We've had several growers ask for the same thing: a powered suit that one person can wear to carry harvest crates where no truck fits. It needs lifting arms and legs of its own, so the crate's weight goes to the floor and not into the wearer's back. It has to carry 15 kg at a walking pace of about 4 km/h, without a tether, for half an hour on a charge. I'd like 16 kg all in, with arms and battery. Wearers weigh up to 80 kg, and each suit is built to order for one person, so leg length changes from order to order.

The crates are 520 x 365 x 305 mm. Each short end has a hand hole 112 wide and 32 high, with its upper edge 34 mm below the rim. The arms should raise a crate at least 330 mm in three seconds or less and keep it level. Standing with legs straight down and a crate on, the suit must pass a 750 mm gap between racks. Expect dust and the odd shower. The wearer must be able to stop it himself with one hand. If the power dies, the crate mustn't drop, somebody must be able to let it down, and he must still be able to step away. Stay with 48 V, because that's what our chargers are.

We'll build about twenty a year. We're a small machine-building workshop with two fitters, and there's no money for moulds or dies. Build cost should stay under 25,000 euros a suit.

## Design

**What a crate held out in front asks**

1. **Load cases.** With the back leaning 14° and the arms at the top, the crate hangs 550 mm ahead of the hip axis. That asks 150 N x 0.55 m / 2 = 41 N m of each hip, and the arms and hooks themselves add about 4. On one foot a single hip would see about 90 N m, and an estimated 103 with the whole suit's weight counted. Each sole must also bear 800 N from the wearer, even at the toe's edge.

2. **Drive only hip pitch and knee.** Each leg has four more joints: side swing, thigh twist, ankle pitch and ankle roll. Driving these as well would take eight more gearmotors at 0.68 kg, or 5.4 kg, a third of the mass target. They stay free. The wearer sets them, and each has a stop.

**Getting the motors out of the way**

3. **Motor beside the joint, with a belt between.** A motor in line with the joint and pointing outward would reach 223 + 27 + 140 = 390 mm from the middle. That makes the suit 780 mm wide, more than the gap. Pointing inward it would stand in the wearer's leg. So each motor lies parallel to its joint, 124 mm away, and points inward, behind the hip and ahead of the shank. The drive cases end at 301 mm.

4. **Torque.** The motor gives 0.32 N m. At the hip, 0.32 x 70 x 3 x 0.75 = 50 N m against the 45 needed. At the knee a 45:1 head gives 32 N m, where about 11 is estimated on two feet. Both are limited to a 50 N m peak so that the wearer can overpower them. On one foot he bears what passes that.

5. **Belt.** The 54-tooth pulley has a 43 mm pitch radius, so 50 N m pulls 1,160 N. That is high even for a 30 mm belt, which is therefore a wearing part. A snapped belt lets the leg fold, so stronger ones must be chosen, at the hip for the estimated 103 N m and a sixth more: 120 / 0.043 = 2,800 N. Gearheads, shafts and bearings must take that pull too. A strut with a bearing on each shaft takes the pull at the outer ends. An eccentric in the strut sets the tension.

6. **Joint bearings.** The free joints let the leg's overhang tilt the knee, by an estimated 71 N m at worst. Two 20 mm bearings with centres 29 mm apart then carry about 2,450 N each, and the outer one part of the belt's pull as well. The knee link is 7075 with an 8 mm fillet at the socket's foot, where stress is highest. The ankle rolls on a 12 mm pin. On a 10 mm one its bushes would reach an estimated 139 MPa at their edges, of about 140 allowed, and heavier hips would take them past that. Now it's 139 x 10 / 12 = 116 MPa, which leaves a fifth for heavier hips.

**Lifting both ends level**

7. **Slide, not swinging arms.** An arm half a metre long on a pivot would need 75 N m for the crate alone, and its reach would change. A carriage on a rail needs only the weight: 150 N plus 22 N of arms and hooks.

8. **One motor for both arms.** Two motors would have to be kept in step and would add another 0.57 kg and the price of a motor and its servo drive. One motor turns a cross shaft that gears to a belt in each upright, so the arms can't drift apart. The ratio is 16 x 36/24 x 78/36 = 52. That gives about 400 N and 144 mm/s at the belts.

9. **Carriage.** Its two rail blocks stand 100 mm apart. With the frame upright, 75 N at 528 mm makes 40 N m, or 400 N on each block.

10. **Arms and hooks.** Each arm is two 1 mm cheeks of 7075 with triangular windows, held 28 mm apart by milled strips. Hooks hang on short chains, and the wearer steers them by rods with grips. The jaw is 92 mm wide and 22 high over its prongs, so it enters the 112 x 32 hand hole, and the prongs stand up behind the crate's wall.

**A frame that is mostly air**

11. **Posts and beams.** Each post is a 30 x 40 box tube with a 1 mm wall. The arm's 40 N m stresses it to about 28 MPa across its screw holes. A square tube joins the posts at the pelvis. A folded beam joins them at the shoulders and houses the lift motor.

12. **Legs cut to the wearer.** The shank is a plain 25 mm tube in split clamps, so another leg length is another saw cut. The thigh tube is turned, with its length set at the clamped end.

13. **Feet.** The frame's leg bolts to the sole plate, below the force sensor. The sensor therefore feels only the wearer's foot, which tells the controller when he steps. Stops between the plates guard it. Bought cycling shoes bring two M5 threads in the sole, which saves making a binding.

**When the power goes or the wearer says stop**

14. **Brake on the lift, none on the legs.** The lift brake holds the crate, and a hand lever behind the right shoulder lets it down. Leg brakes would lock a man in mid-step. Without power the motors work into two resistors, which slows the joints and still lets him step. At rest they hold nothing, so he bears suit and crate himself until the crate is let down. Alone he could fall, so a cable must bring the release within his reach. Its pull and travel, its anchors and a handle that no rack can catch have to be worked out. On straight legs the lowered crate still hangs clear of the floor, so he must then crouch to set it down.

15. **Stop button at the right of the waist.** The controller sounds and hands the load over in 1.5 s. After 2 s timers cut the drives whatever it does.

16. **Cables.** Looms run from the back in free loops past hip and knee, tied to the tubes. Each arm's lead hangs in a loop, runs through the arm and loops again to the rod. Every lead that leaves the electronics cover has its own notch there.

**Making twenty a year without tooling**

- Loaded joint pieces: milled or turned 7075, pocketed where they carry little. The pins and axles of the side swing and the ankle are steel. Inside corners are rounded for the cutters.
- Crossbeam, upright covers, back plate: 5052 sheet, laser cut and folded. Arm cheeks are flat laser blanks.
- Posts, pelvis beam, spine, rods: sawn tube, drilled or slotted.
- Belt cases, electronics cover, battery holder: printed PA12, which needs no mould and allows snap arms and louvres.
- Large joint pulleys: cut from toothed bar and pressed onto a hexagon.
- Harness: sewn webbing with bought buckles.
- Bought: gearmotors, drives, bearings, belts, rails, force sensors, battery, shoes.
- Hips and knees share motor plate, slide, strut, shaft, large pulley and case, so each of these is made eighty times a year. The stronger hips will need some of their own.

**Putting it together and looking after it**

1. Build the four drives: bearings, shaft, link, motor plate, motor. Slide the belt on together with its small pulley, fit the strut, set the tension, add encoder and case.
2. Join hips, posts and pelvis beam. Add the crossbeam with its motor and gears, then the back plate.
3. Fit rails, lift belts and arms. Clamp both belts at equal height and close the covers.
4. Hang the frame in a stand and add legs and feet, then harness, hooks and chains.
5. Sweep every joint and test the stop.

For a leg belt, take out two screws, unsnap the case, loosen the motor slide and lift off the encoder board and strut. The belt then slides off together with its small pulley. The battery comes out after one thumb screw.

**Check against the brief**

- **15 kg carried:** met by calculation when standing on two feet, 45 of 50 N m at the hip with the back at 14°. Leaning further lengthens the lever to 0.58 m and asks about 48, too close to a 50 that assumes 75% efficiency; the stronger hips must cover that too. Missed in walking, whenever one foot is off the floor: 90 to 103 N m is asked and the wearer bears the rest. In a wide stance the hips are asked up to an estimated 54 N m, slightly too much. The hip drives need stronger motors, for at least 120 N m at unchanged speed, and servo drives to match; how he still overpowers them has to be worked out.
- **16 kg all in:** missed. The pieces add up to an estimated 18.4 kg with shoes, hooks and battery. Stronger hips add more: what weight will the buyer accept?
- **750 mm gap:** met, 646 mm over the laden hooks with the legs plumb and the toes ahead. With the legs spread or the toes turned far out the suit is wider than the gap.
- **330 mm in 3 s, level:** met, 383 mm of travel lifts the crate 372 mm at 14° of lean, and 330 mm takes 2.4 s. One shaft drives both ends.
- **Crate fit:** met, the jaw's 92 x 22 mm enters the 112 x 32 mm hand hole.
- **4 km/h:** to be tested. Drive speeds suggest about 4.5.
- **Half an hour:** to be tested. The battery rides on the back, so there is no tether. 48 V x 3 Ah = 144 Wh allows 290 W on average. Stronger hips will draw more, so the test has to wait for them.
- **80 kg wearer:** met by calculation for sole and sensor when standing; the shoe plate and the footfall in walking are to be tested. The sole sees an estimated 140 to 160 MPa with 800 N on the toe; its 7075-T6 yields only above 400. Its fatigue over many steps has still to be calculated. The sensor then bears 800 N x 0.158 m = 126 N m of its 200, and 800 N of its 2,500.
- **Leg length to order:** met, thigh and shank tubes are cut to length at their clamped ends.
- **One-hand stop, crate held and let down, stepping without power:** provided, to be tested. Missed for a wearer alone, who can't reach the release.
- **Dust and showers:** to be tested. Bearings are sealed and the electronics cover's top is shut, but the joints have no boots, and the uprights' slots and the cover's vents are open. Where dirt or water gets in, boots, slot seals or filters must be added.
- **48 V:** met for battery, drives and motors. The buyer must tell us his chargers' end voltage and plug, which the pack has to match.
- **Twenty a year without moulds or dies:** met as to tooling, since every made piece is cut, folded, machined, printed or sewn. Whether two fitters can keep up isn't shown: the hours per suit must be added up.
- **25,000 euros:** not costed; parts and hours must be priced before release. Shared drive pieces, one lift motor and the absence of tooling serve it; stronger hips don't.

Trade-offs that stay open until the changes named are made:

- With the knees bent, the knee motors touch the crate if the feet point straight ahead, so the wearer turns his toes out. A blocked step can trip him: the motors need a new place, still to be worked out.
- With the thigh near level the free hip joints relieve the leg less, so it must not be wrenched sideways there until the knee is recalculated and strengthened.
- A fully raised knee meets a fully lowered arm. The controller stops the lift above a raised knee, and the hip drive short of a lowered arm. The wearer can still push his knee on against the drive, and without power only his own care keeps them apart. A guard or a fixed stop between knee and arm has to be designed.
- The arms are weak sideways, so the suit must never be laid on one until they are stiffened: a bent arm could drop a crate. The side load and the place that gives first have to be worked out.
- On a long way downstairs the brake resistors may reach their 70 °C cut-out, and the legs lose their braking. A larger heat sink, proved by a heat run, must prevent that. Its size has to follow from the stronger hips, which brake harder.

These changes aren't yet in the model that follows; all three points hold up its release:

1. Redraw hips, knees and leg belts.
2. Fit release cable, heat sink and knee guard, stiffen the arms.
3. Agree the weight with the buyer.

design.py (build123d, millimetres) builds the pieces and their assembly, and ends with product, the parts list, where each made piece names the folder of its shop programs. Part 1 of 5:

FILE: design.py
"""Power assist suit: a worn frame with two driven legs and two lifting arms that carries a 15 kg crate."""
from collections import defaultdict
from functools import cache
from math import acos, asin, atan2, cos, degrees, hypot, pi, radians, sin, sqrt, tan

from build123d import *


SIDES = {-1: "right", 1: "left"}
BACK_Y, BACK_Z, BACK_LEAN = 210, 900, 14  # foot of the uprights' front faces
STANCE = {-1: (24, 40, 58), 1: (31, 44, 46)}  # side swing, hip pitch, thigh twist
LIFT = 510  # top of the arm roots, up the uprights
HOOK_TILT = 7

# ---- Threads. Screws, studs and plain nuts in metal are set with medium thread-locker.
PITCH = {3: 0.5, 4: 0.7, 5: 0.8, 6: 1, 8: 1.25}
CLEAR = {3: 3.4, 4: 4.5, 5: 5.5, 6: 6.6, 8: 8.4}
CLINCH_HOLE, PILOT_HOLE, RIVET_HOLE = 4.2, 2.3, 3.3
LEAD_IN, PRESS = 0.5, 0.02  # chamfer of a bore; how much under size the holes for dowels and bearings are

# ---- Back frame: x across, y rearward, z up the uprights
UPRIGHT_IN, UPRIGHT_OUT, UPRIGHT_DEEP, UPRIGHT_HIGH = 260, 290, 100, 680
BASE_T, COVER_T, END_HIGH = 0.5, 0.5, 10
END_SCREW_Y = (20, 80)
POST_W, POST_D, POST_WALL = 30, 40, 1
POST_OUT = UPRIGHT_IN - BASE_T
POST_X, POST_Y, POST_FOOT, POST_TOP = POST_OUT - POST_W / 2, 32, 40, 578
POST_FRONT, POST_REAR = POST_Y - POST_D / 2, POST_Y + POST_D / 2
PLUG_TOP, PLUG_PLAY, PLUG_SCREW_Z = 78, 0.2, (48, 62)
HEAD_T, TONGUE_FOOT, TONGUE_SCREW_Z = 8, 535, (540, 560)
HEAD_X = POST_OUT - POST_WALL - HEAD_T / 2
HOUSING_IN, HOUSING_DEEP, HOUSING_TOP, HOUSING_WALL, HOUSING_FLOOR = 200, 132, 672, 1.2, 2
HOUSING_SCREW_Z = (600, 648)
BEAM_FRONT, BEAM_REAR, BEAM_TOP, BEAM_T, LID_T = 82, 131, 666, 1, 0.5
BEAM_Y = (BEAM_FRONT + BEAM_REAR) / 2
BEAM_SCREW_Z, BULKHEAD_X, BULKHEAD_T, SPIGOT_LONG = (589, 655), 138, 6, 10
SPIGOT_X = HOUSING_IN - SPIGOT_LONG / 2
CONE_D, CONE_TIP_D, CONE_LONG, CONE_PCD = 63, 34, 26, 42
CAP_D, CAP_HIGH, CAP_PCD, CAP_SKIN = 54, 9, 46, 1.2
PELVIS, PELVIS_WALL, PELVIS_SCREW_X = 30, 1.2, (215, 251)
PELVIS_Y = POST_REAR + PELVIS / 2
PLATE_Y, PLATE_T, PLATE_HALF, PLATE_NECK = POST_REAR + PELVIS, 1, 162, 36
PLATE_FOOT_X, PLATE_TOP_X = (-150, -84, -28, 28, 84, 150), (-24, 0, 24)
SPINE_W, SPINE_D, SPINE_WALL, SPINE_RIVET_Z = 20, 10, 1, (185, 295, 465, 500, 535, 571)
SPINE_FOOT, SPINE_PLUG_LONG, SPINE_SCREWS = POST_FOOT + PELVIS, 20, [(-6, 76), (6, 76)]

# ---- Lift: 16:1 gearhead, 24:36 and 36:78 spur stages, 20-tooth pulleys
MODULE, BACKLASH = 1, 0.1
MOTOR_TEETH, PINION_TEETH, WHEEL_TEETH, GEAR_W, GEAR_HUB = 24, 36, 78, 8, 8
SHAFT_Y, SHAFT_Z, IDLER_Z = 50, 630, 30
IDLER_HUB, IDLER_THROW = (10, 19, 8), 1.2
CROSS_Y = SHAFT_Y + MODULE * (PINION_TEETH + WHEEL_TEETH) / 2
LIFT_MOTOR_Z = SHAFT_Z - MODULE * (MOTOR_TEETH + PINION_TEETH) / 2
LIFT_MOTOR_D, LIFT_MOTOR_LONG, LIFT_MOTOR_PCD, LIFT_PILOT = 32, 150, 26, 19
GEAR_X, MOTOR_GEAR_X, CROSS_BORE = HOUSING_IN + 5, 145, 7
PULLEY_SHAFT_HOLLOW = (6.5, 48)  # bore and depth; it ends short of the loaded bearing
PINION_HUB, PINION_HOLE, WHEEL_HOLE, KEY_PLAY = 18, 5.5, 19, 0.2
MOTOR_KEY, PULLEY_KEY = (2, 4.8, 14), (3, 6.2, 16)  # DIN 6885: width, its back from the shaft's axis, length
RELEASE_ALONG, RELEASE_ANGLE, RELEASE_LONG = 52, 42, 56  # the brake's hand lever: behind the motor's face, from straight down, reach
BELT_PITCH, BELT_BACK, PITCH_LINE, GROOVE_D, GROOVE_DEEP, GROOVE_FLARE, TOOTH_TIP = 5, 1.7, 0.57, 3.2, 2.2, 8, 0.5  # HTD 5M
LIFT_TEETH, LIFT_BELT_W, LIFT_BELT_X = 20, 9, 283
RAIL_FOOT, RAIL_LONG, RAIL_PITCH, RAIL_HIGH = 58, 520, 25, 13  # MGN12
NUT_STRIP_T, NUT_STRIP_W, KEEPER_Y, KEEPER_Z = 4, 6, 10, (106, 530)
RAIL_SCREW_Z = [RAIL_FOOT + 10 + 2 * RAIL_PITCH * k for k in range(11)]
BLOCK_Z, BLOCK_HOLES = (-18, -118), (20, 15)
CARRIAGE_T, CARRIAGE_NECK, CARRIAGE_RIB, CARRIAGE_LONG = 4, 9, 3, 136
ARM_SLOT = CARRIAGE_NECK + 2  # in the upright's front; too narrow for a finger
CLAMP_Y, CLAMP_Z, CLAMP_SCREW, CLAMP_TEETH = 34, -68, 8, 7
PILLAR_Y, PILLAR_Z, PILLAR_TAP, BUFFER_D = 28, (52, 585), 8.5, 14
LIFT_RANGE = (PILLAR_Z[0] + BUFFER_D / 2 + CARRIAGE_LONG - LIFT, PILLAR_Z[1] - BUFFER_D / 2 - LIFT)
SWITCH_Y, SWITCH_Z, UPRIGHT_LEAD = 57, (59, 568), (88, 271)
SWITCH_EYE = 5  # above the switch's middle: it sees the carriage's edge 5 mm before each buffer, across 1.5 mm

# ---- Arms: y and z from the top of the root
ARM_X, ARM_W, CHEEK_T = 275, 30, 1
ARM_IN = ARM_W - 2 * CHEEK_T
ROOT_GAP, ROOT_LONG, ROOT_DEEP, TONGUE_LONG = 2, 140, 106, 46
NOSE_FRONT, NOSE_REAR, NOSE_FOOT, NOSE_HIGH = -521, -471, -345, 32
TOP_SLOPE, BOTTOM_SLOPE = 36, 30
ARM_WINDOWS = [[(-149, -26), (-205, -67), (-149, -99)], [(-222, -79), (-243, -151), (-170, -109)], [(-258, -105), (-323, -152), (-269, -168)],
               [(-344, -167), (-382, -230), (-302, -184)], [(-400, -208), (-461, -252), (-422, -254)]]
STRIP_T, STRIP_WEB, STRIP_RIB, STRIP_LUG, STRIP_SCREW = 10, 1.2, 7, 8.5, 6
TOP_STRIP = (452, [25 + 83 * k for k in range(6)])  # length, screw stations
BOTTOM_STRIP = (366, [20 + 82 * k for k in range(5)])
ROOT_STRIP = (84, [10 + 32 * k for k in range(3)])
ROOT_BOLT_Y, ROOT_BOLT_Z = (-39, -19), (-99, -53, -7)
ROOT_BOLTS = [(y, z) for y in ROOT_BOLT_Y for z in ROOT_BOLT_Z]
NOSE_SCREWS, EYE_Y = [(-481, -323), (-511, -323)], -496

# ---- Chains and hooks: x inward from the hook's eye, z up
EYE_HIGH, EYE_R, EYE_WIRE = 15, 9.5, 5
QUICK_LINK, CHAIN_LINK, CHAIN_LINKS, TAIL_LINKS = (30, 10, 3.5), (14, 5, 2.2), 4, 12  # inside length, inside width, wire
LINK_BED = -0.03
CHAIN_LONG = 2 * QUICK_LINK[0] + CHAIN_LINKS * CHAIN_LINK[0] + (CHAIN_LINKS + 1) * LINK_BED
HOOK_X, HOOK_T, HOOK_HIGH, HOOK_NECK, HOOK_W, HOOK_WAIST, HOOK_HIP = -12, 10, 200, 42, 92, 92, 142
JAW_REACH, JAW_LIP, JAW_WEB, JAW_SCREWS = 76, 4, 2, [(y, -168) for y in (-34, 0, 34)]
PRONG_W, PRONG_HIGH, PRONG_ROOT = 22, 18, 54
BRACKET_W, BRACKET_T, BRACKET_SCREW_Y = 26, 14, (-8, 8)
ROD_X, ROD_D, ROD_WALL, ROD_LONG, ROD_SLOT, PINCH_X = 57, 16, 1, 352, 130, 70
GRIP_D, GRIP_LONG, ROD_TIE = 32, 122, 62
CRATE_L, CRATE_W, CRATE_H, CRATE_RIM, CRATE_RIB = 520, 365, 305, 34, 9

# ---- Hip side swing
SWING_X, SWING_Z, SWING_DROP, SWING_RANGE = 232, -5, 92, (-25, 45)
BRACKET_IN, BRACKET_FOOT = 207, 24
LUG_T, LUG_Y, LUG_SCREW_X = 10, (-45, 32), (-13, 13)
HUB_Y, HUB_LONG, HUB_D = sum(LUG_Y) / 2, LUG_Y[1] - LUG_Y[0] - LUG_T - 2.2, 21
SWING_PIN, BUSH_D, BUSH_FLANGE = 12, 16, 26
SWING_STOP_R, SWING_STOP_PIN, SWING_STOP_SEAT = 36, (8, 26), 15  # a buffered pin between the rear lug's horns
SWING_PIN_HOLLOW = (8.5, 7, 88)  # bore, the bore under the clip, and where they meet

# ---- Hip and knee drives: z outward from the middle of the leg, x along the mount, link or motor arm
HIP_RANGE, KNEE_RANGE, OVERRUN = (-20, 100), (0, 120), 2
HIP_CASE_ANGLE, KNEE_CASE_ANGLE = 80, 90  # motor arm from the mount
RING_D, WAIST_D, SPIGOT_D, RING_PCD = 61, 45, 42, 51
RING_IN, RING_STEP, RING_OUT, PLATE_OUT = -11, 3, 15, 27
NECK_Z = (RING_STEP + RING_OUT) / 2
JOINT_BEARING, SMALL_BEARING = (20, 37, 9), (10, 19, 5)  # F6904 and F6800
JOINT_RIM, SMALL_RIM = (40, 2), (21, 1)  # their flanges
JOINT_SEAT, SMALL_SEAT = JOINT_BEARING[1] - PRESS, SMALL_BEARING[1] - PRESS
STOP_R, STOP_PIN, STOP_EAR, DOWEL, WHEEL_PIN = 25.5, 5, 8, 4, 3
STOP_PIN_HOLE, DOWEL_HOLE, WHEEL_PIN_HOLE = STOP_PIN - PRESS, DOWEL - PRESS, WHEEL_PIN - PRESS
FLANGE_D, FLANGE_T, FLANGE_PCD = 37, 6, 29
LINK_IN, LINK_FACE, LINK_D, LINK_ROOT = -22, -12, 46, 35
LINK_WALL, LINK_FILLET = LINK_ROOT + 3, 8  # the back of the socket, and the radius at its foot
SMALL_TEETH, LARGE_TEETH, LEG_BELT_W, CENTRES = 18, 54, 30, 124  # belt 435-5M
GEARHEAD = {"hip": 70, "knee": 45}
TAKE_UP = 0.8  # the motor slides this far each way to tension the belt
PULLEY_Z, PULLEY_W, PULLEY_HUB, PULLEY_WEB = 31, 31, 20, 2
SHAFT_HEX, SHAFT_THREAD, SHAFT_THREAD_LONG = 17, 15, 6  # across flats; M15 x 1 for a KM2 nut
STRUT_Z, STRUT_T, STRUT_BEARING, STRUT_RIM = 65, 4, (12, 21, 5), (23, 1)  # F6801
STRUT_SEAT, STRUT_TOP = STRUT_BEARING[1] - PRESS, STRUT_Z + STRUT_T
ECCENTRIC_D, ECCENTRIC_THROW, ECCENTRIC_EAR, ECCENTRIC_LOCK, ECCENTRIC_HEX = 26, 1.5, 2, 16.5, 10
SLIDE_W, SLIDE_END, SLIDE_SCREWS = 23, 83, [(90, -6), (90, 6)]
BOARD_T, MAGNET_SEAT = 1.6, (6.1, 2.5)
SHAFT_HOLLOW, SHAFT_MOUTH = (10, 63), (15, 43)
MOTOR_D, MOTOR_LONG, MOTOR_FACE, MOTOR_PCD, MOTOR_PILOT, MOTOR_SHAFT = 40, 140, 23, 31, 22, 12
CASE_R, CASE_TIP_R, CASE_OUT, CASE_WALL, FACE_T = 47, 22, 78, 1, 0.5
CASE_POST_X, FACE_SCREW_X, ENCODER_PLUG_X = (52, 76), (38, 98), 64
CASE_LEDGE, CASE_BOSS, CASE_PLAY, CASE_LIP = 1.5, 7, 0.25, 3
FLOOR_END = CENTRES - 6  # beyond it the motor slide shuts the case
CATCH_ANGLE, CATCH_W, CATCH_Z, CATCH_BARB = 135, 6, 36, 0.6  # two snap arms of the floor hold the case's wide end
ENCODER_SCREW_X = (26, 83)
FACE_SPACER = 3.5
ENCODER_Z = STRUT_TOP + FACE_SPACER

# ---- Thigh and shank
THIGH, SHANK = 335, 383
HIP_LINK_LONG, SPINDLE_D, SPINDLE_SEAT, SPINDLE_PIN = 91, 16, 40, 68
COLLAR_D, COLLAR_TOP, COLLAR_LONG, COLLAR_HOLE, COLLAR_HOLE_Z, TWIST_RANGE = 34, 92, 58, 8, 131, (-35, 75)
TWIST_STOP, TWIST_PIN, TWIST_SLOT, TWIST_SLOT_FLOOR = 118, (6, 32), 6.2, 4  # a cross pin in two opposite slots ends the twist and carries the leg
TWIST_PIN_HOLE, BAND_T, BAND_LONG = TWIST_PIN[0] - PRESS, 0.8, 14
THIGH_D, SHANK_D, TUBE_WALL = 28, 25, 1.2
KNEE_LINK_LONG, KNEE_SOCKET, KNEE_MOUNT_LONG, SHANK_SOCKET = 115, 42, 78, 36
SOCKET_WALL, EAR_W, EAR_HIGH, SLIT, EAR_SCREWS = 2.5, 16, 8.5, 3, (7, 23)

# ---- Ankle and foot: x outward, y rearward from the ankle
ANKLE_DROP, ANKLE_HIGH, ANKLE_OUT = 32, 178, 85
ANKLE_RANGE, ANKLE_ROLL = (-35, 60), 20  # shank ahead of plumb; to each side
ANKLE_W, ANKLE_R, ANKLE_STOP_R, ANKLE_PIN = 28, 18, 16, 6
ANKLE_PIN_HOLE = ANKLE_PIN - PRESS
ANKLE_BUSH = (12, 14, 12, 20)  # ISO 3547 flanged bush: bore, seat, length and flange
ANKLE_LAND, ANKLE_PLAY, ANKLE_WASHER_T = 10, 0.1, 1.25  # the axle's diameter in the side plate; play at each flange
TANG_T, TANG_W, TANG_TOP, FORK_W, ROLL_PIN, ROLL_PIN_HOLLOW = 18, 24, 9, 28, 12, 5
ROLL_BUSH = (ROLL_PIN, 14, TANG_T / 2, 20)  # ISO 3547 flanged bush: bore, seat, length and flange
ROLL_GROOVE = (9, 1.2)  # diameter and width for a DIN 6799 clip
FORK_GAP = TANG_T + 2 * (1 + ANKLE_PLAY)  # over the flanges of both bushes
FORK_FLOOR = TANG_TOP * cos(radians(ANKLE_ROLL)) + TANG_W / 2 * sin(radians(ANKLE_ROLL))
ANKLE_CLAMP_LONG, TOE_OUT = 52, 8
SIDE_T, SIDE_GAP, SIDE_RIM, SIDE_BAR, SIDE_BAR_Y = 10, 2, 6, 2.5, (-62, 0, 42)
SIDE_X = ANKLE_OUT - ANKLE_W / 2 - SIDE_GAP - SIDE_T
TOE, HEEL, SOLE_HALF = -158, 108, 48
TREAD_T, SOLE_T, SENSOR_T, SHOE_PLATE_T, CLEAT_T = 10, 10, 22, 10, 4
SENSOR_Z = TREAD_T + SOLE_T
SHOE_PLATE_Z = SENSOR_Z + SENSOR_T
CLEAT_Z = SHOE_PLATE_Z + SHOE_PLATE_T
SENSOR_D, SENSOR_PCD = 78, 60
SOLE_SKIN, SOLE_RIM, SOLE_RIB_X, OVERLOAD_GAP = 1, 2, 20, 4
SOLE_LUG_Y, SOLE_LUG_HIGH = (-102, 72), 16
SIDE_SCREWS = [(y + k, TREAD_T + 9) for y in SOLE_LUG_Y for k in (-5, 5)]
CLEAT_Y, CLEAT_PAD = -90, (-112, 64)
CLEAT_SCREWS = [(x, CLEAT_Y) for x in (-7, 7)]  # the two nuts of an SPD shoe
HEEL_STOP_Y, TOE_STOP_Y, STOP_SCREW_X, STOP_FOOT, CROSSBAR_T = 100, -140, (-18, 18), 3, 7
HEEL_STOP_W, TOE_STOP_HIGH = 54, 21

# ---- Harness: corners of each strap's middle line, with their inside radii
WEB_W, WEB_T = 45, 1.5
BUCKLE_T, BUCKLE_BAR, BUCKLE_LONG, CLASP_LONG, CLASP_BODY = 4.5, 5, 42, 78, 24
BUCKLE_RISE, WEB_LAP = (BUCKLE_T + WEB_T) / 2, WEB_T + 0.1
BELT_W, BELT_Z, BELT_HALF, BELT_FRONT, BELT_CORNER, BUCKLE_X = 50, 110, 178, -155, 60, 20  # its two ends draw it in to 830 mm round
BELT_REAR, SPINE_Y = PLATE_Y - WEB_T / 2, PLATE_Y - WEB_T - SPINE_D / 2
STRAP_X, STRAP_SCREW, BELT_SCREW_X = 112, 14, (-28, 28)
CHEST_Y, CHEST_Z, CHEST_SLOPE = -102, 455, 62
CHEST_WAY = Vector(cos(radians(CHEST_SLOPE)), sin(radians(CHEST_SLOPE)))
SHOULDER_PAD_T, CUSHION_T, KEEPER_ALONG = 4, 8, 62
LEG_Y, LEG_Z, LEG_TILT = -100, 75, 35
LEG_BUCKLE, LEG_SLOPE = (84, 58), 55
LEG_WAY = Vector(cos(radians(LEG_SLOPE)), sin(radians(LEG_SLOPE)))
PAD_W, PAD_HIGH, PAD_T, PAD_Z = 25, 110, 20, 505
LUMBAR_W, LUMBAR_HIGH, LUMBAR_T, LUMBAR_Z, LUMBAR_BLOCK_X = 150, 84, 25, 114, 52

# ---- Electrics on the back plate: x across, z up
BOX_W, BOX_HIGH, BOX_DEEP, BOX_WALL, BOX_Z = 290, 222, 44, 1, 191
BOX_FOOT, BOX_TOP, BOX_EAR = BOX_Z - BOX_HIGH / 2, BOX_Z + BOX_HIGH / 2, 3
BOX_SCREWS = [(s * x, z) for s in SIDES for x, z in ((151, 150), (151, 290), (50, BOX_TOP + 6.5))]  # their ears lie clear of every cable notch
GASKET_LONG, GASKET_W, GASKET_T, GASKET_GROOVE = 300, 3.5, 2, 1.4
LOUVRE_W, LOUVRE_SLOT, LOUVRE_LAP, LOUVRE_OUT, LOUVRE_Z = 44, 8, 6, 5, (180, 284)
DRIVE_X, DRIVE_Z, DRIVE_SCREW = (-112, -56, 0, 56, 112), 146, 17
BOARD_W, BOARD_HIGH, BOARD_Z, STANDOFF = 260, 96, 250, 8
BOARD_HOLES = [(x, y) for x in (-125, -28, 28, 125) for y in (-43, 43)]
LAMP, LIGHT_PIPE = (76, 24), (3, 34, 4.5)  # the status lamp on the board; diameter, length and head of its pipe
PACK_W, PACK_HIGH, PACK_T, PACK_Z = 250, 74, 24, 316
HOLDER_SCREWS = [(x, z) for x in (-134, 134) for z in (326, 366)]
PACK_TAB, PACK_TAB_T = (24, PACK_HIGH + 9), 5
STOP_BOX_W, STOP_BOX_FRONT, STOP_BOX_Z, STOP_BOX_SLOPE, STOP_BOX_T = 36, -24, (124, 170), 28, 2.5  # on the right post, beside the wearer's waist
STOP_RIVET_Z, STOP_BOX_X = (STOP_BOX_Z[0] - 13, STOP_BOX_Z[1] + 18), (POST_W + STOP_BOX_W) / 2 - POST_X  # a riveter's 22 mm nose passes the box and its rocker
STOP_PLUG_X, STOP_LEAD_Z, STOP_LEAD_HIGH = 78, 186, 30
LOOM, LIFT_LOOM, THIN_LEAD, WIRE_PAIR = 7, 5, 3.5, 2.5
PLUG_HIGH, DRIVE_PLUG = 12, (28, 19)
LIFT_EXIT_Z, BRAKE_EXIT_Z, LIFT_LOOM_HIGH = 98, 184, 8  # both leads to the crossbeam leave by the left wall, below the board
CLIP_X, CLIP_Z, CLIP_HIGH = (-141, -149), 346, 23  # and climb through two clips on the battery holder
BRAKE_PLUG_X, BRAKE_PLUG_Y = -78, 9.5 - BOARD_HIGH / 2
SIDE_PLUG_Z = {"hip": 219, "leg": 235, "grip": 250, "low": 264, "high": 278}
BATTERY_PLUG_X, BATTERY_PLUG_Z, GROMMET_NOTCH = -107, 272, 10  # the socket's mouth leaves 35 mm for the wired plug
DARK, PALE = "black rubber", "#c9c9c2 rubber"
THIGH_TIE, JUNCTION_TIE, SHANK_TIE, ANKLE_TIE, TIE_ANGLE = 188, 104, 165, 18, 45
MOTOR_TIES = (64, 106)  # behind the knee motor's face

PX, NX, PY, NY, PZ, NZ = (1, 0, 0), (-1, 0, 0), (0, 1, 0), (0, -1, 0), (0, 0, 1), (0, 0, -1)
ORIGIN = (0, 0, 0)
UP, DOWN = (Align.CENTER, Align.CENTER, Align.MIN), (Align.CENTER, Align.CENTER, Align.MAX)
CUT = Mode.SUBTRACT


# ================================================================ features

def spot(origin=ORIGIN, z=PZ, x=None):
    """A place at origin whose Z axis points along z."""
    return Location(Plane(origin, x_dir=x, z_dir=z))


def polar(r, angle):
    return r * cos(radians(angle)), r * sin(radians(angle))


def ring(pcd, count, start=0, z=0, centre=(0, 0)):
    """Points on a bolt circle."""
    return [(centre[0] + x, centre[1] + y, z) for x, y in (polar(pcd / 2, start + 360 * k / count) for k in range(count))]


def corner(before, at, after, r):
    """Start, middle and end of the arc that rounds a corner."""
    a, b = (before - at).normalized(), (after - at).normalized()
    half = acos(a.dot(b)) / 2
    return at + a * (r / tan(half)), at + (a + b).normalized() * (r / sin(half) - r), at + b * (r / tan(half))


def outline(points, r=0, mode=Mode.ADD):
    """A polygon in the open sketch; a point's third number, or r, rounds its corner."""
    flat = [Vector(p[0], p[1]) for p in points]
    radii = [p[2] if len(p) > 2 else r for p in points]
    turns = [corner(flat[k - 1], p, flat[(k + 1) % len(flat)], radii[k]) if radii[k] else (p,) for k, p in enumerate(flat)]
    edges = []
    for last, turn in zip(turns[-1:] + turns, turns):
        if (turn[0] - last[-1]).length > 1e-6:
            edges.append(Edge.make_line(last[-1], turn[0]))
        if len(turn) > 1:
            edges.append(Edge.make_three_point_arc(*turn))
    face = Face(Wire(edges))
    add(face if face.normal_at().Z > 0 else -face, mode=mode)


def window(x0, x1, y0, y1, r=0, mode=Mode.ADD):
    outline([(x0, y0), (x1, y0), (x1, y1), (x0, y1)], r, mode)


def both_sides(points):
    """Half an outline and its mirror image about the Y axis."""
    return [*points, *[(-p[0], *p[1:]) for p in reversed(points)]]


def discs(points, d, mode=Mode.ADD):
    with Locations(*[tuple(p[:2]) for p in points]):
        Circle(d / 2, mode=mode)


def teardrop(big, small, apart, mode=Mode.ADD):
    """Two circles on the X axis and their outer tangents."""
    lean = degrees(acos((big - small) / apart))
    a, b = Vector(polar(big, lean)), Vector(polar(small, lean)) + Vector(apart, 0)
    c, d = Vector(b.X, -b.Y), Vector(a.X, -a.Y)
    add(Face(Wire([Edge.make_three_point_arc(a, (-big, 0), d), Edge.make_line(d, c), Edge.make_three_point_arc(c, (apart + small, 0), b), Edge.make_line(b, a)])), mode=mode)


def arc_slot(r, start, end, width):
    """A slot round the origin in which a pin travels from one angle to the other."""
    SlotArc(Edge.make_three_point_arc(polar(r, start), polar(r, (start + end) / 2), polar(r, end)), width, mode=CUT)


def ring_pockets(r, angles, sweep, width):
    """Curved slots round the origin, which reach so many degrees to each side of their angles."""
    for angle in angles:
        SlotArc(Edge.make_three_point_arc(*[polar(r, angle + k * sweep) for k in (-1, 0, 1)]), width)


def drill(points, normal, d, deep):
    with Locations(*[spot(p, normal) for p in points]):
        Cylinder(d / 2, deep, align=DOWN, mode=CUT)


def tap(points, normal, d, deep):
    """Blind tapped holes, drilled two pitches deeper."""
    drill(points, normal, d, deep)
    drill(points, normal, d - PITCH[d], deep + 2 * PITCH[d])


def sink(points, normal, small, large):
    with Locations(*[spot(p, normal) for p in points]):
        Cone(small / 2, large / 2, (large - small) / 2, align=DOWN, mode=CUT)


def seat(point, normal, d, deep):
    """An H7 bore with its lead-in."""
    drill([point], normal, d, deep)
    sink([point], normal, d, d + 2 * LEAD_IN)


def boss(points, normal, d, high):
    with Locations(*[spot(p, normal) for p in points]):
        Cylinder(d / 2, high, align=UP)


def turned(profile, mode=Mode.ADD):
    """Revolves (diameter, z) corners about Z."""
    with BuildSketch(Plane.XZ) as half:
        outline([(d / 2, z) for d, z in profile])
    revolve(half.sketch, Axis.Z, mode=mode)


def straights(points, t):
    """The flat stretches of a bent strip, as pairs of points on its middle line."""
    flat = [Vector(p[0], p[1]) for p in points]
    ends = [flat[0]]
    for k in range(1, len(flat) - 1):
        ends += corner(flat[k - 1], flat[k], flat[k + 1], points[k][2] + t / 2)[::2]
    ends.append(flat[-1])
    return list(zip(ends[::2], ends[1::2]))


def folded(points, t):
    """The section of a bent sheet or strap, in the open sketch."""
    edges, tips = [], []
    for side in (t / 2, -t / 2):
        runs = [(a + n, b + n) for a, b in straights(points, t) for n in [Vector(PZ).cross(b - a).normalized() * side]]
        edges += [Edge.make_line(a, b) for a, b in runs]
        edges += [Edge.make_tangent_arc(b, b - a, c) for (a, b), (c, _) in zip(runs, runs[1:])]
        tips.append((runs[0][0], runs[-1][1]))
    face = Face(Wire.combine([*edges, *[Edge.make_line(a, b) for a, b in zip(*tips)]])[0])
    add(face if face.normal_at().Z > 0 else -face)


def gear_outline(teeth):
    """Involute teeth of 20 degrees, the first on the X axis."""
    pitch = MODULE * teeth / 2
    base, root, tip = pitch * cos(radians(20)), pitch - 1.25 * MODULE, pitch + MODULE
    involute = lambda r: tan(acos(min(base / r, 1))) - acos(min(base / r, 1))
    half = lambda r: degrees((pi * MODULE / 2 - BACKLASH) / (2 * pitch) + involute(pitch) - involute(r))
    edges = []
    for k in range(teeth):
        at = 360 * k / teeth
        rise, fall = ([polar(r, at + way * half(r)) for r in (root, pitch, tip)] for way in (-1, 1))
        edges += [Edge.make_three_point_arc(*rise), Edge.make_line(rise[2], fall[2]), Edge.make_three_point_arc(*fall[::-1]),
                  Edge.make_line(fall[0], polar(root, at + 360 / teeth - half(root)))]
    add(Face(Wire(edges)))


def pulley_d(teeth):
    return teeth * BELT_PITCH / pi - 2 * PITCH_LINE


def groove(mouth):
    """Corners of an HTD groove on the X axis that opens to +X at mouth: a round root between flared flanks, and rounded tips."""
    flare = radians(GROOVE_FLARE)
    apex = mouth - GROOVE_DEEP + GROOVE_D / 2 * (1 - 1 / sin(flare))
    half = (mouth - apex) * tan(flare)
    return [(mouth, -half, TOOTH_TIP), (apex, 0, GROOVE_D / 2), (mouth, half, TOOTH_TIP)]


def pulley_outline(teeth):
    rim = pulley_d(teeth) / 2
    corners = [(Vector(min(x, sqrt(rim ** 2 - y ** 2)), y), r) for x, y, r in groove(rim)]
    outline([(*tuple(p.rotate(Axis.Z, 360 * (k + 0.5) / teeth))[:2], r) for k in range(teeth) for p, r in corners])


def tube_clamp(d, start, end, socket):
    """A slit socket along X for a leg tube, with two M4 screws across its ears."""
    half = d / 2 + SOCKET_WALL
    bevel = half - 11 if d == SHANK_D else half + LINK_FACE
    with BuildSketch(Plane.YZ.offset(start)) as section:
        outline(both_sides([(half - bevel, -half), (half, bevel - half), (half, half, half - 2)]))
    extrude(section.sketch, end - start)
    with Locations((end - sum(EAR_SCREWS) / 2, 0, -half)):
        Box(sum(EAR_SCREWS), EAR_W, EAR_HIGH, align=DOWN)
    seat((end, 0, 0), PX, d, socket)
    drill(ear_screws(d, end), PY, 4, EAR_W)
    drill(ear_screws(d, end), PY, CLEAR[4], EAR_W / 2)
    with BuildSketch() as slit:
        window(end - socket + 2, end + SLIT, -SLIT / 2, SLIT / 2, 1.25)
    extrude(slit.sketch, -half - EAR_HIGH, mode=CUT)


def ear_screws(d, end):
    return [(end - back, EAR_W / 2, -d / 2 - SOCKET_WALL - 4) for back in EAR_SCREWS]


# ================================================================ back frame

@cache
def make_post():
    with BuildPart() as post:
        with BuildSketch(Plane.XY.offset(POST_FOOT)):
            Rectangle(POST_W, POST_D)
            Rectangle(POST_W - 2 * POST_WALL, POST_D - 2 * POST_WALL, mode=CUT)
        extrude(amount=POST_TOP - POST_FOOT)
        drill([(POST_W / 2, 0, z) for z in RAIL_SCREW_Z] + [(POST_W / 2, KEEPER_Y, z) for z in KEEPER_Z], PX, CLEAR[3], POST_WALL)
        drill([(-POST_W / 2, 0, z) for z in STOP_RIVET_Z], NX, RIVET_HOLE, POST_WALL)
        drill([(POST_W / 2, s * (POST_Y - PILLAR_Y), PILLAR_Z[0]) for s in SIDES], PX, CLEAR[4], POST_WALL)
        drill([(0, POST_D / 2, z) for z in PLUG_SCREW_Z] + [(HEAD_X - POST_X, POST_D / 2, z) for z in TONGUE_SCREW_Z], PY, CLEAR[4], POST_D)
    return post.part


@cache
def make_nut_strip():  # takes the rail's screws inside the post; two screws in its ears keep it there without the rail
    half = NUT_STRIP_W / 2
    with BuildPart() as strip:
        with BuildSketch():
            low, high = KEEPER_Z
            outline([(-half, low - half), (KEEPER_Y + half, low - half), (KEEPER_Y + half, low + half), (half, low + half),
                     (half, high - half), (KEEPER_Y + half, high - half), (KEEPER_Y + half, high + half), (-half, high + half)], 2)
            for z0, z1 in zip(RAIL_SCREW_Z[1:-2], RAIL_SCREW_Z[2:-1]):
                window(NUT_STRIP_T - half, NUT_STRIP_W * 2, z0 + 4, z1 - 4, 2, CUT)
            discs([(0, z) for z in RAIL_SCREW_Z[1:-1]] + [(KEEPER_Y, z) for z in KEEPER_Z], 3, CUT)
        extrude(amount=-NUT_STRIP_T)
    return strip.part


@cache
def make_left_hip_bracket():
    wide, deep = POST_W - 2 * POST_WALL - PLUG_PLAY, POST_D - 2 * POST_WALL - PLUG_PLAY
    outer = POST_OUT - POST_WALL
    with BuildPart() as bracket:
        with BuildSketch(Plane.XY.offset(BRACKET_FOOT)):
            window(BRACKET_IN, POST_OUT, LUG_Y[0] - LUG_T / 2, PLATE_Y, 3)
            window(BRACKET_IN + 4, POST_OUT - 17, POST_REAR + 1, PELVIS_Y - 6, 3.5, CUT)
        extrude(amount=POST_FOOT - BRACKET_FOOT)
        with BuildSketch(Plane.XY.offset(POST_FOOT)):  # hollow plug for the post
            window(outer - wide, outer, POST_Y - deep / 2, POST_Y + deep / 2, 2)
            window(outer - wide - 8, outer - 7, POST_Y - 11, POST_Y + 11, 5.5, CUT)
            window(outer - wide - 8, POST_X - 4.5, POST_Y - deep / 2 + 3, POST_Y + deep / 2 - 3, 5.5, CUT)
        extrude(amount=PLUG_TOP - POST_FOOT)
        drill([(outer - 6, POST_Y + s * 13.5, PLUG_TOP) for s in SIDES], PZ, 7, PLUG_TOP - POST_FOOT - 3)
        with BuildSketch(Plane.XY.offset(BRACKET_FOOT)):  # pockets
            window(BRACKET_IN + 3, POST_OUT - 3, LUG_Y[0] + 6, POST_FRONT, 5.5)
            window(SWING_X - 7.5, SWING_X + 7.5, LUG_Y[0] - 3, POST_FRONT, 3.5)
            window(PELVIS_SCREW_X[0] + 6, PELVIS_SCREW_X[1] - 6, PELVIS_Y - 4, PLATE_Y - 2, 3.5)
            window(BRACKET_IN + 3, POST_OUT - 3, PELVIS_Y + 5, PLATE_Y - 2, 3.5)
            window(BRACKET_IN + 4, POST_OUT - 17, LUG_Y[1] + 7, POST_REAR - 1, 3.5)
            window(BRACKET_IN + 4, POST_OUT - 12, POST_FRONT + 2, LUG_Y[1] - 6, 3.5)
        extrude(amount=POST_FOOT - BRACKET_FOOT - 2, mode=CUT)
        drill([(SWING_X + x, y, POST_FOOT) for x in LUG_SCREW_X for y in LUG_Y], PZ, CLEAR[5], POST_FOOT - BRACKET_FOOT)
        drill([(x, PELVIS_Y, POST_FOOT) for x in PELVIS_SCREW_X], PZ, 5, POST_FOOT - BRACKET_FOOT)
        for s in SIDES:
            drill([(POST_X, POST_Y + s * deep / 2, z) for z in PLUG_SCREW_Z], (0, s, 0), 4, 12)
        drill([(outer, POST_Y, RAIL_SCREW_Z[0])], PX, 3, 8)
        drill([(outer, PILLAR_Y, PILLAR_Z[0])], PX, 4, 8)
        tap([(POST_OUT, SHAFT_Y + IDLER_THROW, IDLER_Z)], PX, 5, 11)
    return bracket.part


def mirrored(part):
    with BuildPart() as other:
        add(part)
        mirror(about=Plane.YZ, mode=Mode.REPLACE)
    return other.part


@cache
def make_right_hip_bracket():
    return mirrored(make_left_hip_bracket())


def lug_holes():
    seat((0, 0, LUG_T / 2), PZ, BUSH_D, LUG_T)
    sink([(0, 0, -LUG_T / 2)], NZ, BUSH_D, BUSH_D + 2 * LEAD_IN)
    tap([(x, BRACKET_FOOT - SWING_Z, 0) for x in LUG_SCREW_X], PY, 5, 11)


@cache
def make_front_lug():
    with BuildPart() as lug:
        with BuildSketch():
            outline(both_sides([(25, -46, 12), (25, BRACKET_FOOT - SWING_Z, 4)]))
        extrude(amount=LUG_T / 2, both=True)
        with BuildSketch(Plane.XY.offset(-LUG_T / 2)):  # pockets in its back
            window(-22, 22, -43, -15, 9)
            window(-8, 8, 12, 26, 5.5)
        extrude(amount=LUG_T - 1.5, mode=CUT)
        lug_holes()
    return lug.part


@cache
def make_rear_lug():  # its two horns end the side swing
    horn = lambda s, *corners: [(*tuple(Vector(s * (BUFFER_D / 2 + back), -out).rotate(Axis.Z, SWING_RANGE[s > 0]))[:2], r) for out, back, r in corners]
    side = lambda s: [*horn(s, (18, 0, 6), (SWING_STOP_R + 5, 0, 1.5), (SWING_STOP_R + 5, 5, 3), (18, 15, 6)), (s * 19, 12, 6), (s * 19, BRACKET_FOOT - SWING_Z, 2)]
    with BuildPart() as lug:
        with BuildSketch():
            outline(side(1) + side(-1)[::-1])
        extrude(amount=LUG_T / 2, both=True)
        drill([(0, 19, LUG_T / 2)], PZ, 12, LUG_T)
        lug_holes()
    return lug.part


@cache
def make_swing_bush():
    seat_d = BUSH_D + 0.04
    with BuildPart() as bush:
        turned([(SWING_PIN, -LUG_T), (seat_d - 0.6, -LUG_T), (seat_d, 1 - LUG_T), (seat_d, 0), (BUSH_FLANGE, 0), (BUSH_FLANGE, 1.5), (BUSH_FLANGE - 1, 2), (SWING_PIN + 1, 2), (SWING_PIN, 1.5)])
    return bush.part


SWING_PIN_LONG = LUG_Y[1] - LUG_Y[0] + LUG_T + 4.2


@cache
def make_swing_pin():
    d, z, (bore, small, deep) = SWING_PIN - 0.05, -SWING_PIN_LONG, SWING_PIN_HOLLOW
    with BuildPart() as pin:
        turned([(bore, 2.5 - deep), (small, 2.5 - deep - 0.3 * (bore - small)), (small, z - 4), (d - 1, z - 4), (d, z - 3.5), (d, z - 1.3), (9, z - 1.3), (9, z), (d, z), (d, 0),
                (19, 0), (19, 2), (18, 2.5), (bore, 2.5)])
    return pin.part


@cache
def make_pelvis_beam():
    with BuildPart() as beam:
        with BuildSketch(Plane.YZ):
            Rectangle(PELVIS, PELVIS)
            Rectangle(PELVIS - 2 * PELVIS_WALL, PELVIS - 2 * PELVIS_WALL, mode=CUT)
        extrude(amount=POST_OUT - 0.5, both=True)
        down = [(s * x, 0, PELVIS / 2) for s in SIDES for x in PELVIS_SCREW_X]
        across = [(s * POST_X, PELVIS / 2, z - POST_FOOT - PELVIS / 2) for s in SIDES for z in PLUG_SCREW_Z]
        drill(down, PZ, CLEAR[5], PELVIS)
        drill(down, PZ, 10.5, PELVIS_WALL)  # the screws' heads pass the near walls
        drill([(28 * k, 0, PELVIS / 2) for k in range(-6, 7) if k], PZ, 18, PELVIS)
        drill([spine := (0, SPINE_Y - PELVIS_Y, -PELVIS / 2)], NZ, CLEAR[5], PELVIS)
        drill([spine], NZ, 10, PELVIS_WALL)
        drill(across, PY, CLEAR[4], PELVIS)
        drill(across, PY, 9, PELVIS_WALL)
        drill([(x, PELVIS / 2, 0) for x in PLATE_FOOT_X], PY, RIVET_HOLE, PELVIS_WALL)
    return beam.part


BACK_PLATE = [(PLATE_Y + PLATE_T / 2, POST_FOOT), (PLATE_Y + PLATE_T / 2, POST_TOP - PLATE_T / 2, 1.5), (BEAM_Y + 10, POST_TOP - PLATE_T / 2)]
PLATE_NUTS = [*BOX_SCREWS, *HOLDER_SCREWS, (PACK_TAB[0], PACK_Z + PACK_TAB[1])]  # seen from behind


@cache
def make_back_plate():
    with BuildPart() as plate:
        with BuildSketch(Plane.YZ):
            folded(BACK_PLATE, PLATE_T)
        extrude(amount=PLATE_HALF, both=True)
        with BuildSketch(Plane.XZ):  # neck, windows and holes
            outline(both_sides([(PLATE_HALF, POST_FOOT, 5), (PLATE_HALF, 300, 20), (144, 378, 20), (PLATE_NECK, 410, 30), (PLATE_NECK, POST_TOP + 1)]))
            for s in SIDES:
                outline([(s * 10, 314), (s * 120, 314), (s * 120, 370), (s * 10, 388)], 10, CUT)
                for z0, z1 in ((80, 140), (160, 270)):  # beside the cover, between its screws
                    window(s * BOX_W / 2, s * (PLATE_HALF + 10), z0, z1, 8, CUT)
            for x0, x1 in zip(PLATE_FOOT_X, PLATE_FOOT_X[1:]):
                if x0 * x1 > 0:  # the edge stays whole under the spine
                    window(x0 + 8, x1 - 8, POST_FOOT - 10, POST_FOOT + PELVIS - 4, 5, CUT)
            discs([(x, POST_FOOT + PELVIS / 2) for x in PLATE_FOOT_X] + [(0, z) for z in SPINE_RIVET_Z], RIVET_HOLE, CUT)
            discs([(x + s * DRIVE_SCREW, DRIVE_Z) for x in DRIVE_X for s in SIDES] + SPINE_SCREWS, CLEAR[3], CUT)
            discs([(x, BOARD_Z + z) for x, z in BOARD_HOLES] + [(-x, z) for x, z in PLATE_NUTS] + [(x, BELT_Z + s * STRAP_SCREW) for x in BELT_SCREW_X for s in SIDES], CLINCH_HOLE, CUT)
        extrude(amount=-BEAM_REAR, mode=Mode.INTERSECT)
        drill([(x, BEAM_Y, POST_TOP) for x in PLATE_TOP_X], PZ, CLEAR[3], PLATE_T)
    return plate.part


@cache
def make_spine():  # carries the waist belt's pull and the back pads' push to both beams
    with BuildPart() as spine:
        with BuildSketch(Plane.XY.offset(SPINE_FOOT)):
            Rectangle(SPINE_W, SPINE_D)
            Rectangle(SPINE_W - 2 * SPINE_WALL, SPINE_D - 2 * SPINE_WALL, mode=CUT)
        extrude(amount=POST_TOP - SPINE_FOOT - 2)
        drill([(0, SPINE_D / 2, z) for z in SPINE_RIVET_Z], PY, RIVET_HOLE, SPINE_WALL)
        drill([(x, SPINE_D / 2, z) for x, z in SPINE_SCREWS], PY, CLEAR[3], SPINE_WALL)
    return spine.part


@cache
def make_spine_plug():  # bolts the spine's foot to the pelvis beam
    deep = SPINE_D - 2 * SPINE_WALL - PLUG_PLAY
    with BuildPart() as plug:
        with BuildSketch(Plane.XZ):
            window(SPINE_WALL + (PLUG_PLAY - SPINE_W) / 2, (SPINE_W - PLUG_PLAY) / 2 - SPINE_WALL, SPINE_FOOT, SPINE_FOOT + SPINE_PLUG_LONG, 1)
        extrude(amount=deep / 2, both=True)
        tap([(0, -PLUG_PLAY / 2, SPINE_FOOT)], NZ, 5, 10.5)
        drill([(x, deep / 2, z) for x, z in SPINE_SCREWS], PY, 3, deep)
    return plug.part


@cache
def make_left_corner_housing():
    wall = HOUSING_WALL
    with BuildPart() as housing:
        with BuildSketch(Plane.YZ.offset(HOUSING_IN)):
            window(0, HOUSING_DEEP, POST_TOP, HOUSING_TOP, 3)
        extrude(amount=POST_OUT - HOUSING_IN)
        with BuildSketch(Plane.YZ.offset(HOUSING_IN + HOUSING_FLOOR)):  # gear room
            window(wall, HOUSING_DEEP - wall, POST_TOP + wall, HOUSING_TOP - wall, 6.5)
        extrude(amount=POST_OUT - HOUSING_IN, mode=CUT)
        with BuildSketch(Plane.YZ.offset(HOUSING_IN + wall)):  # ahead of the crossbeam the floor is as thin as the walls
            front, rear, low, high, land = wall + 1, BEAM_FRONT - 3, POST_TOP + wall + 1, HOUSING_TOP - wall - 1, CONE_PCD / 2 + 3.5
            outline([(front, low), (rear, low), (rear, SHAFT_Z - land), (SHAFT_Y - land, SHAFT_Z - land, land - 3), (SHAFT_Y - land, SHAFT_Z + land, land - 3), (rear, SHAFT_Z + land), (rear, high), (front, high)], 6.5)
        extrude(amount=HOUSING_FLOOR - wall, mode=CUT)
        with BuildSketch(Plane.YZ.offset(HEAD_X - HEAD_T / 2)):  # notch for the head plate's tongue
            window(POST_FRONT + 1, POST_REAR - 1, POST_TOP, POST_TOP + wall)
        extrude(amount=2 * HEAD_T, mode=CUT)
        with BuildSketch(Plane.YZ.offset(HOUSING_IN)):  # spigots for the crossbeam
            for y in (BEAM_FRONT + BEAM_T, BEAM_REAR - SPIGOT_LONG):
                window(y, y + SPIGOT_LONG, POST_TOP + BEAM_T + 4, BEAM_SCREW_Z[0] + 4, 2)
                window(y, y + SPIGOT_LONG, BEAM_SCREW_Z[1] - 4, BEAM_TOP - BEAM_T - 4, 2)
        extrude(amount=-SPIGOT_LONG)
        for y in (SHAFT_Y, CROSS_Y):
            boss([(HOUSING_IN, y, SHAFT_Z)], NX, 25, 2)
            seat((HOUSING_IN + HOUSING_FLOOR, y, SHAFT_Z), PX, SMALL_SEAT, 4)
        drill([(HOUSING_IN, y, z) for y, z, _ in ring(CONE_PCD, 3, 60, centre=(SHAFT_Y, SHAFT_Z))], NX, CLEAR[3], HOUSING_FLOOR)
        drill([(HEAD_X, 0, z) for z in HOUSING_SCREW_Z], NY, CLEAR[3], wall)
        drill([(HEAD_X, HOUSING_DEEP, SHAFT_Z)], PY, CLEAR[3], wall)
        drill([(GEAR_X + GEAR_W + GEAR_HUB / 2, HOUSING_DEEP, SHAFT_Z)], PY, 6, wall)  # way for the pinion's pin
        tap([(SPIGOT_X, BEAM_FRONT + BEAM_T, z) for z in BEAM_SCREW_Z], NY, 3, 7)
        tap([(SPIGOT_X, BEAM_REAR, z) for z in BEAM_SCREW_Z], PY, 3, 7)
    return housing.part


@cache
def make_right_corner_housing():
    return mirrored(make_left_corner_housing())

@cache
def make_head_plate():  # closes the corner housing and plugs into the post
    front, rear = POST_FRONT + POST_WALL + PLUG_PLAY / 2, POST_REAR - POST_WALL - PLUG_PLAY / 2
    near, far = HOUSING_WALL, HOUSING_DEEP - HOUSING_WALL
    with BuildPart() as plate:
        with BuildSketch():
            outline([(front, TONGUE_FOOT, 2), (rear, TONGUE_FOOT, 2), (rear, 604, 10), (68, SHAFT_Z - 4, 10), (far, SHAFT_Z - 4, 1), (far, SHAFT_Z + 4, 1), (68, SHAFT_Z + 4, 10),
                     (56, 646, 10), (near, 654, 1), (near, 594, 1), (front, 588, 6)])
            outline([(10, 595), (47, 592), (47, 615), (37, 622), (37, 645), (10, 649)], 3.5, CUT)
            window(POST_Y - 7, POST_Y + 7, TONGUE_FOOT + 4, RAIL_SCREW_Z[-1] - 6, 4, CUT)
            discs([(POST_Y + s * 13, sum(TONGUE_SCREW_Z) / 2) for s in SIDES], 8, CUT)
            discs([(POST_Y + 9, POST_TOP + 2)], 11, CUT)
        extrude(amount=HEAD_T / 2, both=True)
        for s in SIDES:
            boss([(PILLAR_Y, PILLAR_Z[1], s * HEAD_T / 2)], (0, 0, s), 10, POST_WALL)
            seat((SHAFT_Y, SHAFT_Z, s * HEAD_T / 2), (0, 0, s), SMALL_SEAT, HEAD_T)
        drill([(PILLAR_Y, PILLAR_Z[1], HEAD_T)], PZ, 4, 2 * HEAD_T)
        drill([(POST_Y, RAIL_SCREW_Z[-1], HEAD_T)], PZ, 3, 2 * HEAD_T)
        tap([(front, z, 0) for z in TONGUE_SCREW_Z], NX, 4, 8)
        tap([(rear, z, 0) for z in TONGUE_SCREW_Z], PX, 4, 8)
        tap([(near, z, 0) for z in HOUSING_SCREW_Z], NX, 3, 6)
        tap([(far, SHAFT_Z, 0)], PX, 3, 6)
    return plate.part


@cache
def make_cone():
    with BuildPart() as cone:
        turned([(CONE_D - 3, 0), (CONE_D, 0), (CONE_D, 2), (CONE_TIP_D, CONE_LONG), (0, CONE_LONG), (0, CONE_LONG - 1.5), (CONE_TIP_D - 1.5, CONE_LONG - 1.5), (CONE_D - 3, 1.5)])
        with BuildSketch(Plane.XZ):  # ribs for the screws
            outline([(CONE_PCD / 2 - 3.5, 0), (CONE_D / 2 - 1, 0), (CONE_D / 2 - 1, 2), (CONE_PCD / 2 - 3.5, CONE_LONG - 2.5)])
        rib = extrude(amount=3.2, both=True, mode=Mode.PRIVATE)
        with PolarLocations(0, 3):
            add(rib)
        drill(ring(CONE_PCD, 3), NZ, PILOT_HOLE, 8.5)
    return cone.part


@cache
def make_shaft_cap():
    with BuildPart() as cap:
        turned([(38, 0), (CAP_D, 0), (CAP_D, CAP_HIGH - 1.5), (CAP_D - 3, CAP_HIGH), (0, CAP_HIGH), (0, CAP_HIGH - CAP_SKIN), (38, CAP_HIGH - CAP_SKIN)])
        tap(ring(CAP_PCD, 3), NZ, 3, 5.2)
        with BuildSketch():  # pockets between the screws
            ring_pockets(CAP_PCD / 2, (60, 180, 300), 44, 5.5)
        extrude(amount=CAP_HIGH - 2, mode=CUT)
    return cap.part


CROSSBEAM = [(BEAM_REAR, POST_TOP + BEAM_T / 2), (BEAM_FRONT + BEAM_T / 2, POST_TOP + BEAM_T / 2, 1.5), (BEAM_FRONT + BEAM_T / 2, BEAM_TOP - BEAM_T / 2, 1.5), (BEAM_REAR, BEAM_TOP - BEAM_T / 2)]
BEAM_SCREWS = [(s * x, z) for s in SIDES for x in (BULKHEAD_X, SPIGOT_X) for z in BEAM_SCREW_Z]
BEAM_NUT_X = [*PLATE_TOP_X, *[s * STRAP_X + k * STRAP_SCREW for s in SIDES for k in SIDES]]
LIFT_LEAD_X, BRAKE_LEAD_X, BEAM_LEAD_Y = 56, 78, BEAM_Y + 12
RELEASE_X = BULKHEAD_T / 2 + RELEASE_ALONG - BULKHEAD_X
RESISTOR_X, RESISTOR_Y, RESISTOR_HOLES, RESISTOR_FOOT, RESISTOR_TERMINAL = 62, 102, (39.7, 21.4), 2.5, (35, 7.5)  # the 50 W aluminium housing
RESISTOR_RIVETS = [(s * RESISTOR_X + k * RESISTOR_HOLES[0] / 2, RESISTOR_Y - k * RESISTOR_HOLES[1] / 2, BEAM_TOP) for s in SIDES for k in SIDES]
THERMOSTAT, THERMOSTAT_TAB = (RESISTOR_X - 6, BEAM_LEAD_Y + 3, BEAM_TOP), 1.2


@cache
def make_crossbeam():
    with BuildPart() as beam:
        with BuildSketch(Plane.YZ):
            folded(CROSSBEAM, BEAM_T)
        extrude(amount=HOUSING_IN, both=True)
        drill([(x, BEAM_FRONT, z) for x, z in BEAM_SCREWS], NY, CLEAR[3], BEAM_T)
        drill([(x, BEAM_Y, POST_TOP) for x in BEAM_NUT_X], NZ, CLINCH_HOLE, BEAM_T)
        drill([(x, BEAM_LEAD_Y, POST_TOP) for x in (LIFT_LEAD_X, BRAKE_LEAD_X)], NZ, 12, BEAM_T)
        drill([*RESISTOR_RIVETS, THERMOSTAT], PZ, RIVET_HOLE, BEAM_T)  # the beam is the brake resistors' heat sink
        with BuildSketch(Plane.XY.offset(POST_TOP)):  # notch for the lift brake's hand lever
            window(RELEASE_X - 5, RELEASE_X + 5, BEAM_REAR - 10, BEAM_REAR + 10, 2)
        extrude(amount=BEAM_T, mode=CUT)
    return beam.part


@cache
def make_beam_lid():
    with BuildPart() as lid:
        with BuildSketch():
            window(0.3 - HOUSING_IN, HOUSING_IN - 0.3, POST_TOP, BEAM_TOP, 1)
            discs(BEAM_SCREWS, CLEAR[3], CUT)
        extrude(amount=LID_T)
    return lid.part


@cache
def make_bulkhead():  # stiffens the crossbeam and holds a bearing of the cross shaft; the right one carries the lift motor
    front, top = BEAM_FRONT + BEAM_T, BEAM_TOP - BEAM_T - 0.2
    with BuildPart() as wall:
        with BuildSketch():
            window(front, BEAM_REAR, POST_TOP + BEAM_T + 0.2, top, 2.5)
            window(CROSS_Y - 12, CROSS_Y + 12, SHAFT_Z + 15, top + 10, 5.5, CUT)
            for s in SIDES:
                window(CROSS_Y + s * 13, CROSS_Y + s * 40, LIFT_MOTOR_Z + 15, SHAFT_Z + 16, 5.5, CUT)
            discs(ring(LIFT_MOTOR_PCD, 4, 45, centre=(CROSS_Y, LIFT_MOTOR_Z)), CLEAR[3], CUT)
        extrude(amount=BULKHEAD_T / 2, both=True)
        seat((CROSS_Y, LIFT_MOTOR_Z, BULKHEAD_T / 2), PZ, LIFT_PILOT, BULKHEAD_T)
        seat((CROSS_Y, SHAFT_Z, BULKHEAD_T / 2), PZ, SMALL_SEAT, BULKHEAD_T)
        tap([(front, z, 0) for z in BEAM_SCREW_Z], NX, 3, 7)
        tap([(BEAM_REAR, z, 0) for z in BEAM_SCREW_Z], PX, 3, 7)
    return wall.part


UPRIGHT_BASE = [(ARM_X - ARM_SLOT / 2, BASE_T / 2), (UPRIGHT_IN - BASE_T / 2, BASE_T / 2, 0.6), (UPRIGHT_IN - BASE_T / 2, HOUSING_DEEP)]
UPRIGHT_COVER = [(ARM_X + ARM_SLOT / 2, COVER_T / 2), (UPRIGHT_OUT - COVER_T / 2, COVER_T / 2, 0.6), (UPRIGHT_OUT - COVER_T / 2, UPRIGHT_DEEP - COVER_T / 2, 0.6), (UPRIGHT_IN + 0.3, UPRIGHT_DEEP - COVER_T / 2)]
END_SCREWS = [(y, z) for y in END_SCREW_Y for z in (END_HIGH / 2, UPRIGHT_HIGH - END_HIGH / 2)]


@cache
def make_left_upright_base():
    with BuildPart() as base:
        with BuildSketch():
            folded(UPRIGHT_BASE, BASE_T)
        extrude(amount=UPRIGHT_HIGH)
        with BuildSketch(Plane.YZ.offset(POST_OUT - 1)):
            outline([(0, 0), (UPRIGHT_DEEP, 0), (UPRIGHT_DEEP, POST_TOP, 2), (HOUSING_DEEP, POST_TOP, 3), (HOUSING_DEEP, HOUSING_TOP, 3), (UPRIGHT_DEEP, HOUSING_TOP, 2), (UPRIGHT_DEEP, UPRIGHT_HIGH), (0, UPRIGHT_HIGH)])
            discs([(POST_Y, z) for z in RAIL_SCREW_Z] + END_SCREWS + [(SWITCH_Y, z + s * 6) for z in SWITCH_Z for s in SIDES], CLEAR[3], CUT)
            discs([(PILLAR_Y, z) for z in PILLAR_Z], CLEAR[4], CUT)
            discs([(SHAFT_Y + IDLER_THROW, IDLER_Z)], CLEAR[5], CUT)
            discs([(SHAFT_Y, SHAFT_Z), UPRIGHT_LEAD], 12, CUT)
            with Locations((POST_Y, sum(KEEPER_Z) / 2)), GridLocations(24.5, 112, 2, 4):  # windows beside the rail, which the post closes; they clear the nut strip's screws
                RectangleRounded(11.5, 106, 2, mode=CUT)
        extrude(amount=ARM_W, mode=Mode.INTERSECT)
    return base.part


@cache
def make_right_upright_base():
    return mirrored(make_left_upright_base())


@cache
def make_left_upright_cover():
    with BuildPart() as cover:
        with BuildSketch():
            folded(UPRIGHT_COVER, COVER_T)
        extrude(amount=UPRIGHT_HIGH)
        screws = END_SCREWS + [(PILLAR_Y, z) for z in PILLAR_Z] + [p[:2] for p in ring(CAP_PCD, 3, 90, centre=(SHAFT_Y, SHAFT_Z))]
        drill([(UPRIGHT_OUT, y, z) for y, z in screws], PX, CLEAR[3], COVER_T)
        drill([(UPRIGHT_OUT, SHAFT_Y, SHAFT_Z)], PX, 38, COVER_T)
    return cover.part


@cache
def make_right_upright_cover():
    return mirrored(make_left_upright_cover())


@cache
def make_upright_end():
    wide, deep = UPRIGHT_OUT - UPRIGHT_IN - COVER_T, UPRIGHT_DEEP - 2 * COVER_T - 0.4
    with BuildPart() as end:
        with BuildSketch():
            RectangleRounded(wide, deep, 1.5)
        extrude(amount=END_HIGH / 2, both=True)
        with BuildSketch(Plane.XY.offset(1 - END_HIGH / 2)):
            for y0, y1 in ((-47, -34), (-26, 26), (34, 47)):
                window(1 - wide / 2, wide / 2 - 1, y0, y1, 1)
        extrude(amount=END_HIGH, mode=CUT)
        drill([(wide / 2, y - UPRIGHT_DEEP / 2, 0) for y in END_SCREW_Y], PX, PILOT_HOLE, wide)
    return end.part


# ================================================================ lift drive

CROSS_HALF = GEAR_X + GEAR_W + GEAR_HUB + 1
SET_SCREW = GEAR_W + GEAR_HUB / 2
PULLEY_SET_X, PULLEY_KEY_X, IDLER_X = LIFT_BELT_X + 9.5, LIFT_BELT_X + 4, LIFT_BELT_X - 6


def parallel_key(sizes, z, mode=Mode.ADD):
    """A round-ended key on the +X side of a shaft, or its seat."""
    wide, back, long = sizes
    with BuildSketch(Plane.YZ.offset(back)) as key:
        with Locations((0, z)):
            SlotOverall(long, wide if mode == CUT else wide - 0.02, rotation=90)
    extrude(key.sketch, -wide, mode=mode)


def keyway(sizes):
    """The groove for a key, through a hub."""
    wide, back, long = sizes
    Box(back + KEY_PLAY, wide, 4 * long, align=(Align.MIN, Align.CENTER, Align.CENTER), mode=CUT)


@cache
def make_cross_shaft():
    with BuildPart() as shaft:
        turned([(CROSS_BORE, -CROSS_HALF), (9, -CROSS_HALF), (10, 0.5 - CROSS_HALF), (10, CROSS_HALF - 0.5), (9, CROSS_HALF), (CROSS_BORE, CROSS_HALF)])
        drill([(5, 0, z) for z in (GEAR_X + SET_SCREW, -GEAR_X - SET_SCREW, -MOTOR_GEAR_X - SET_SCREW)], PX, WHEEL_PIN_HOLE, 10)
    return shaft.part
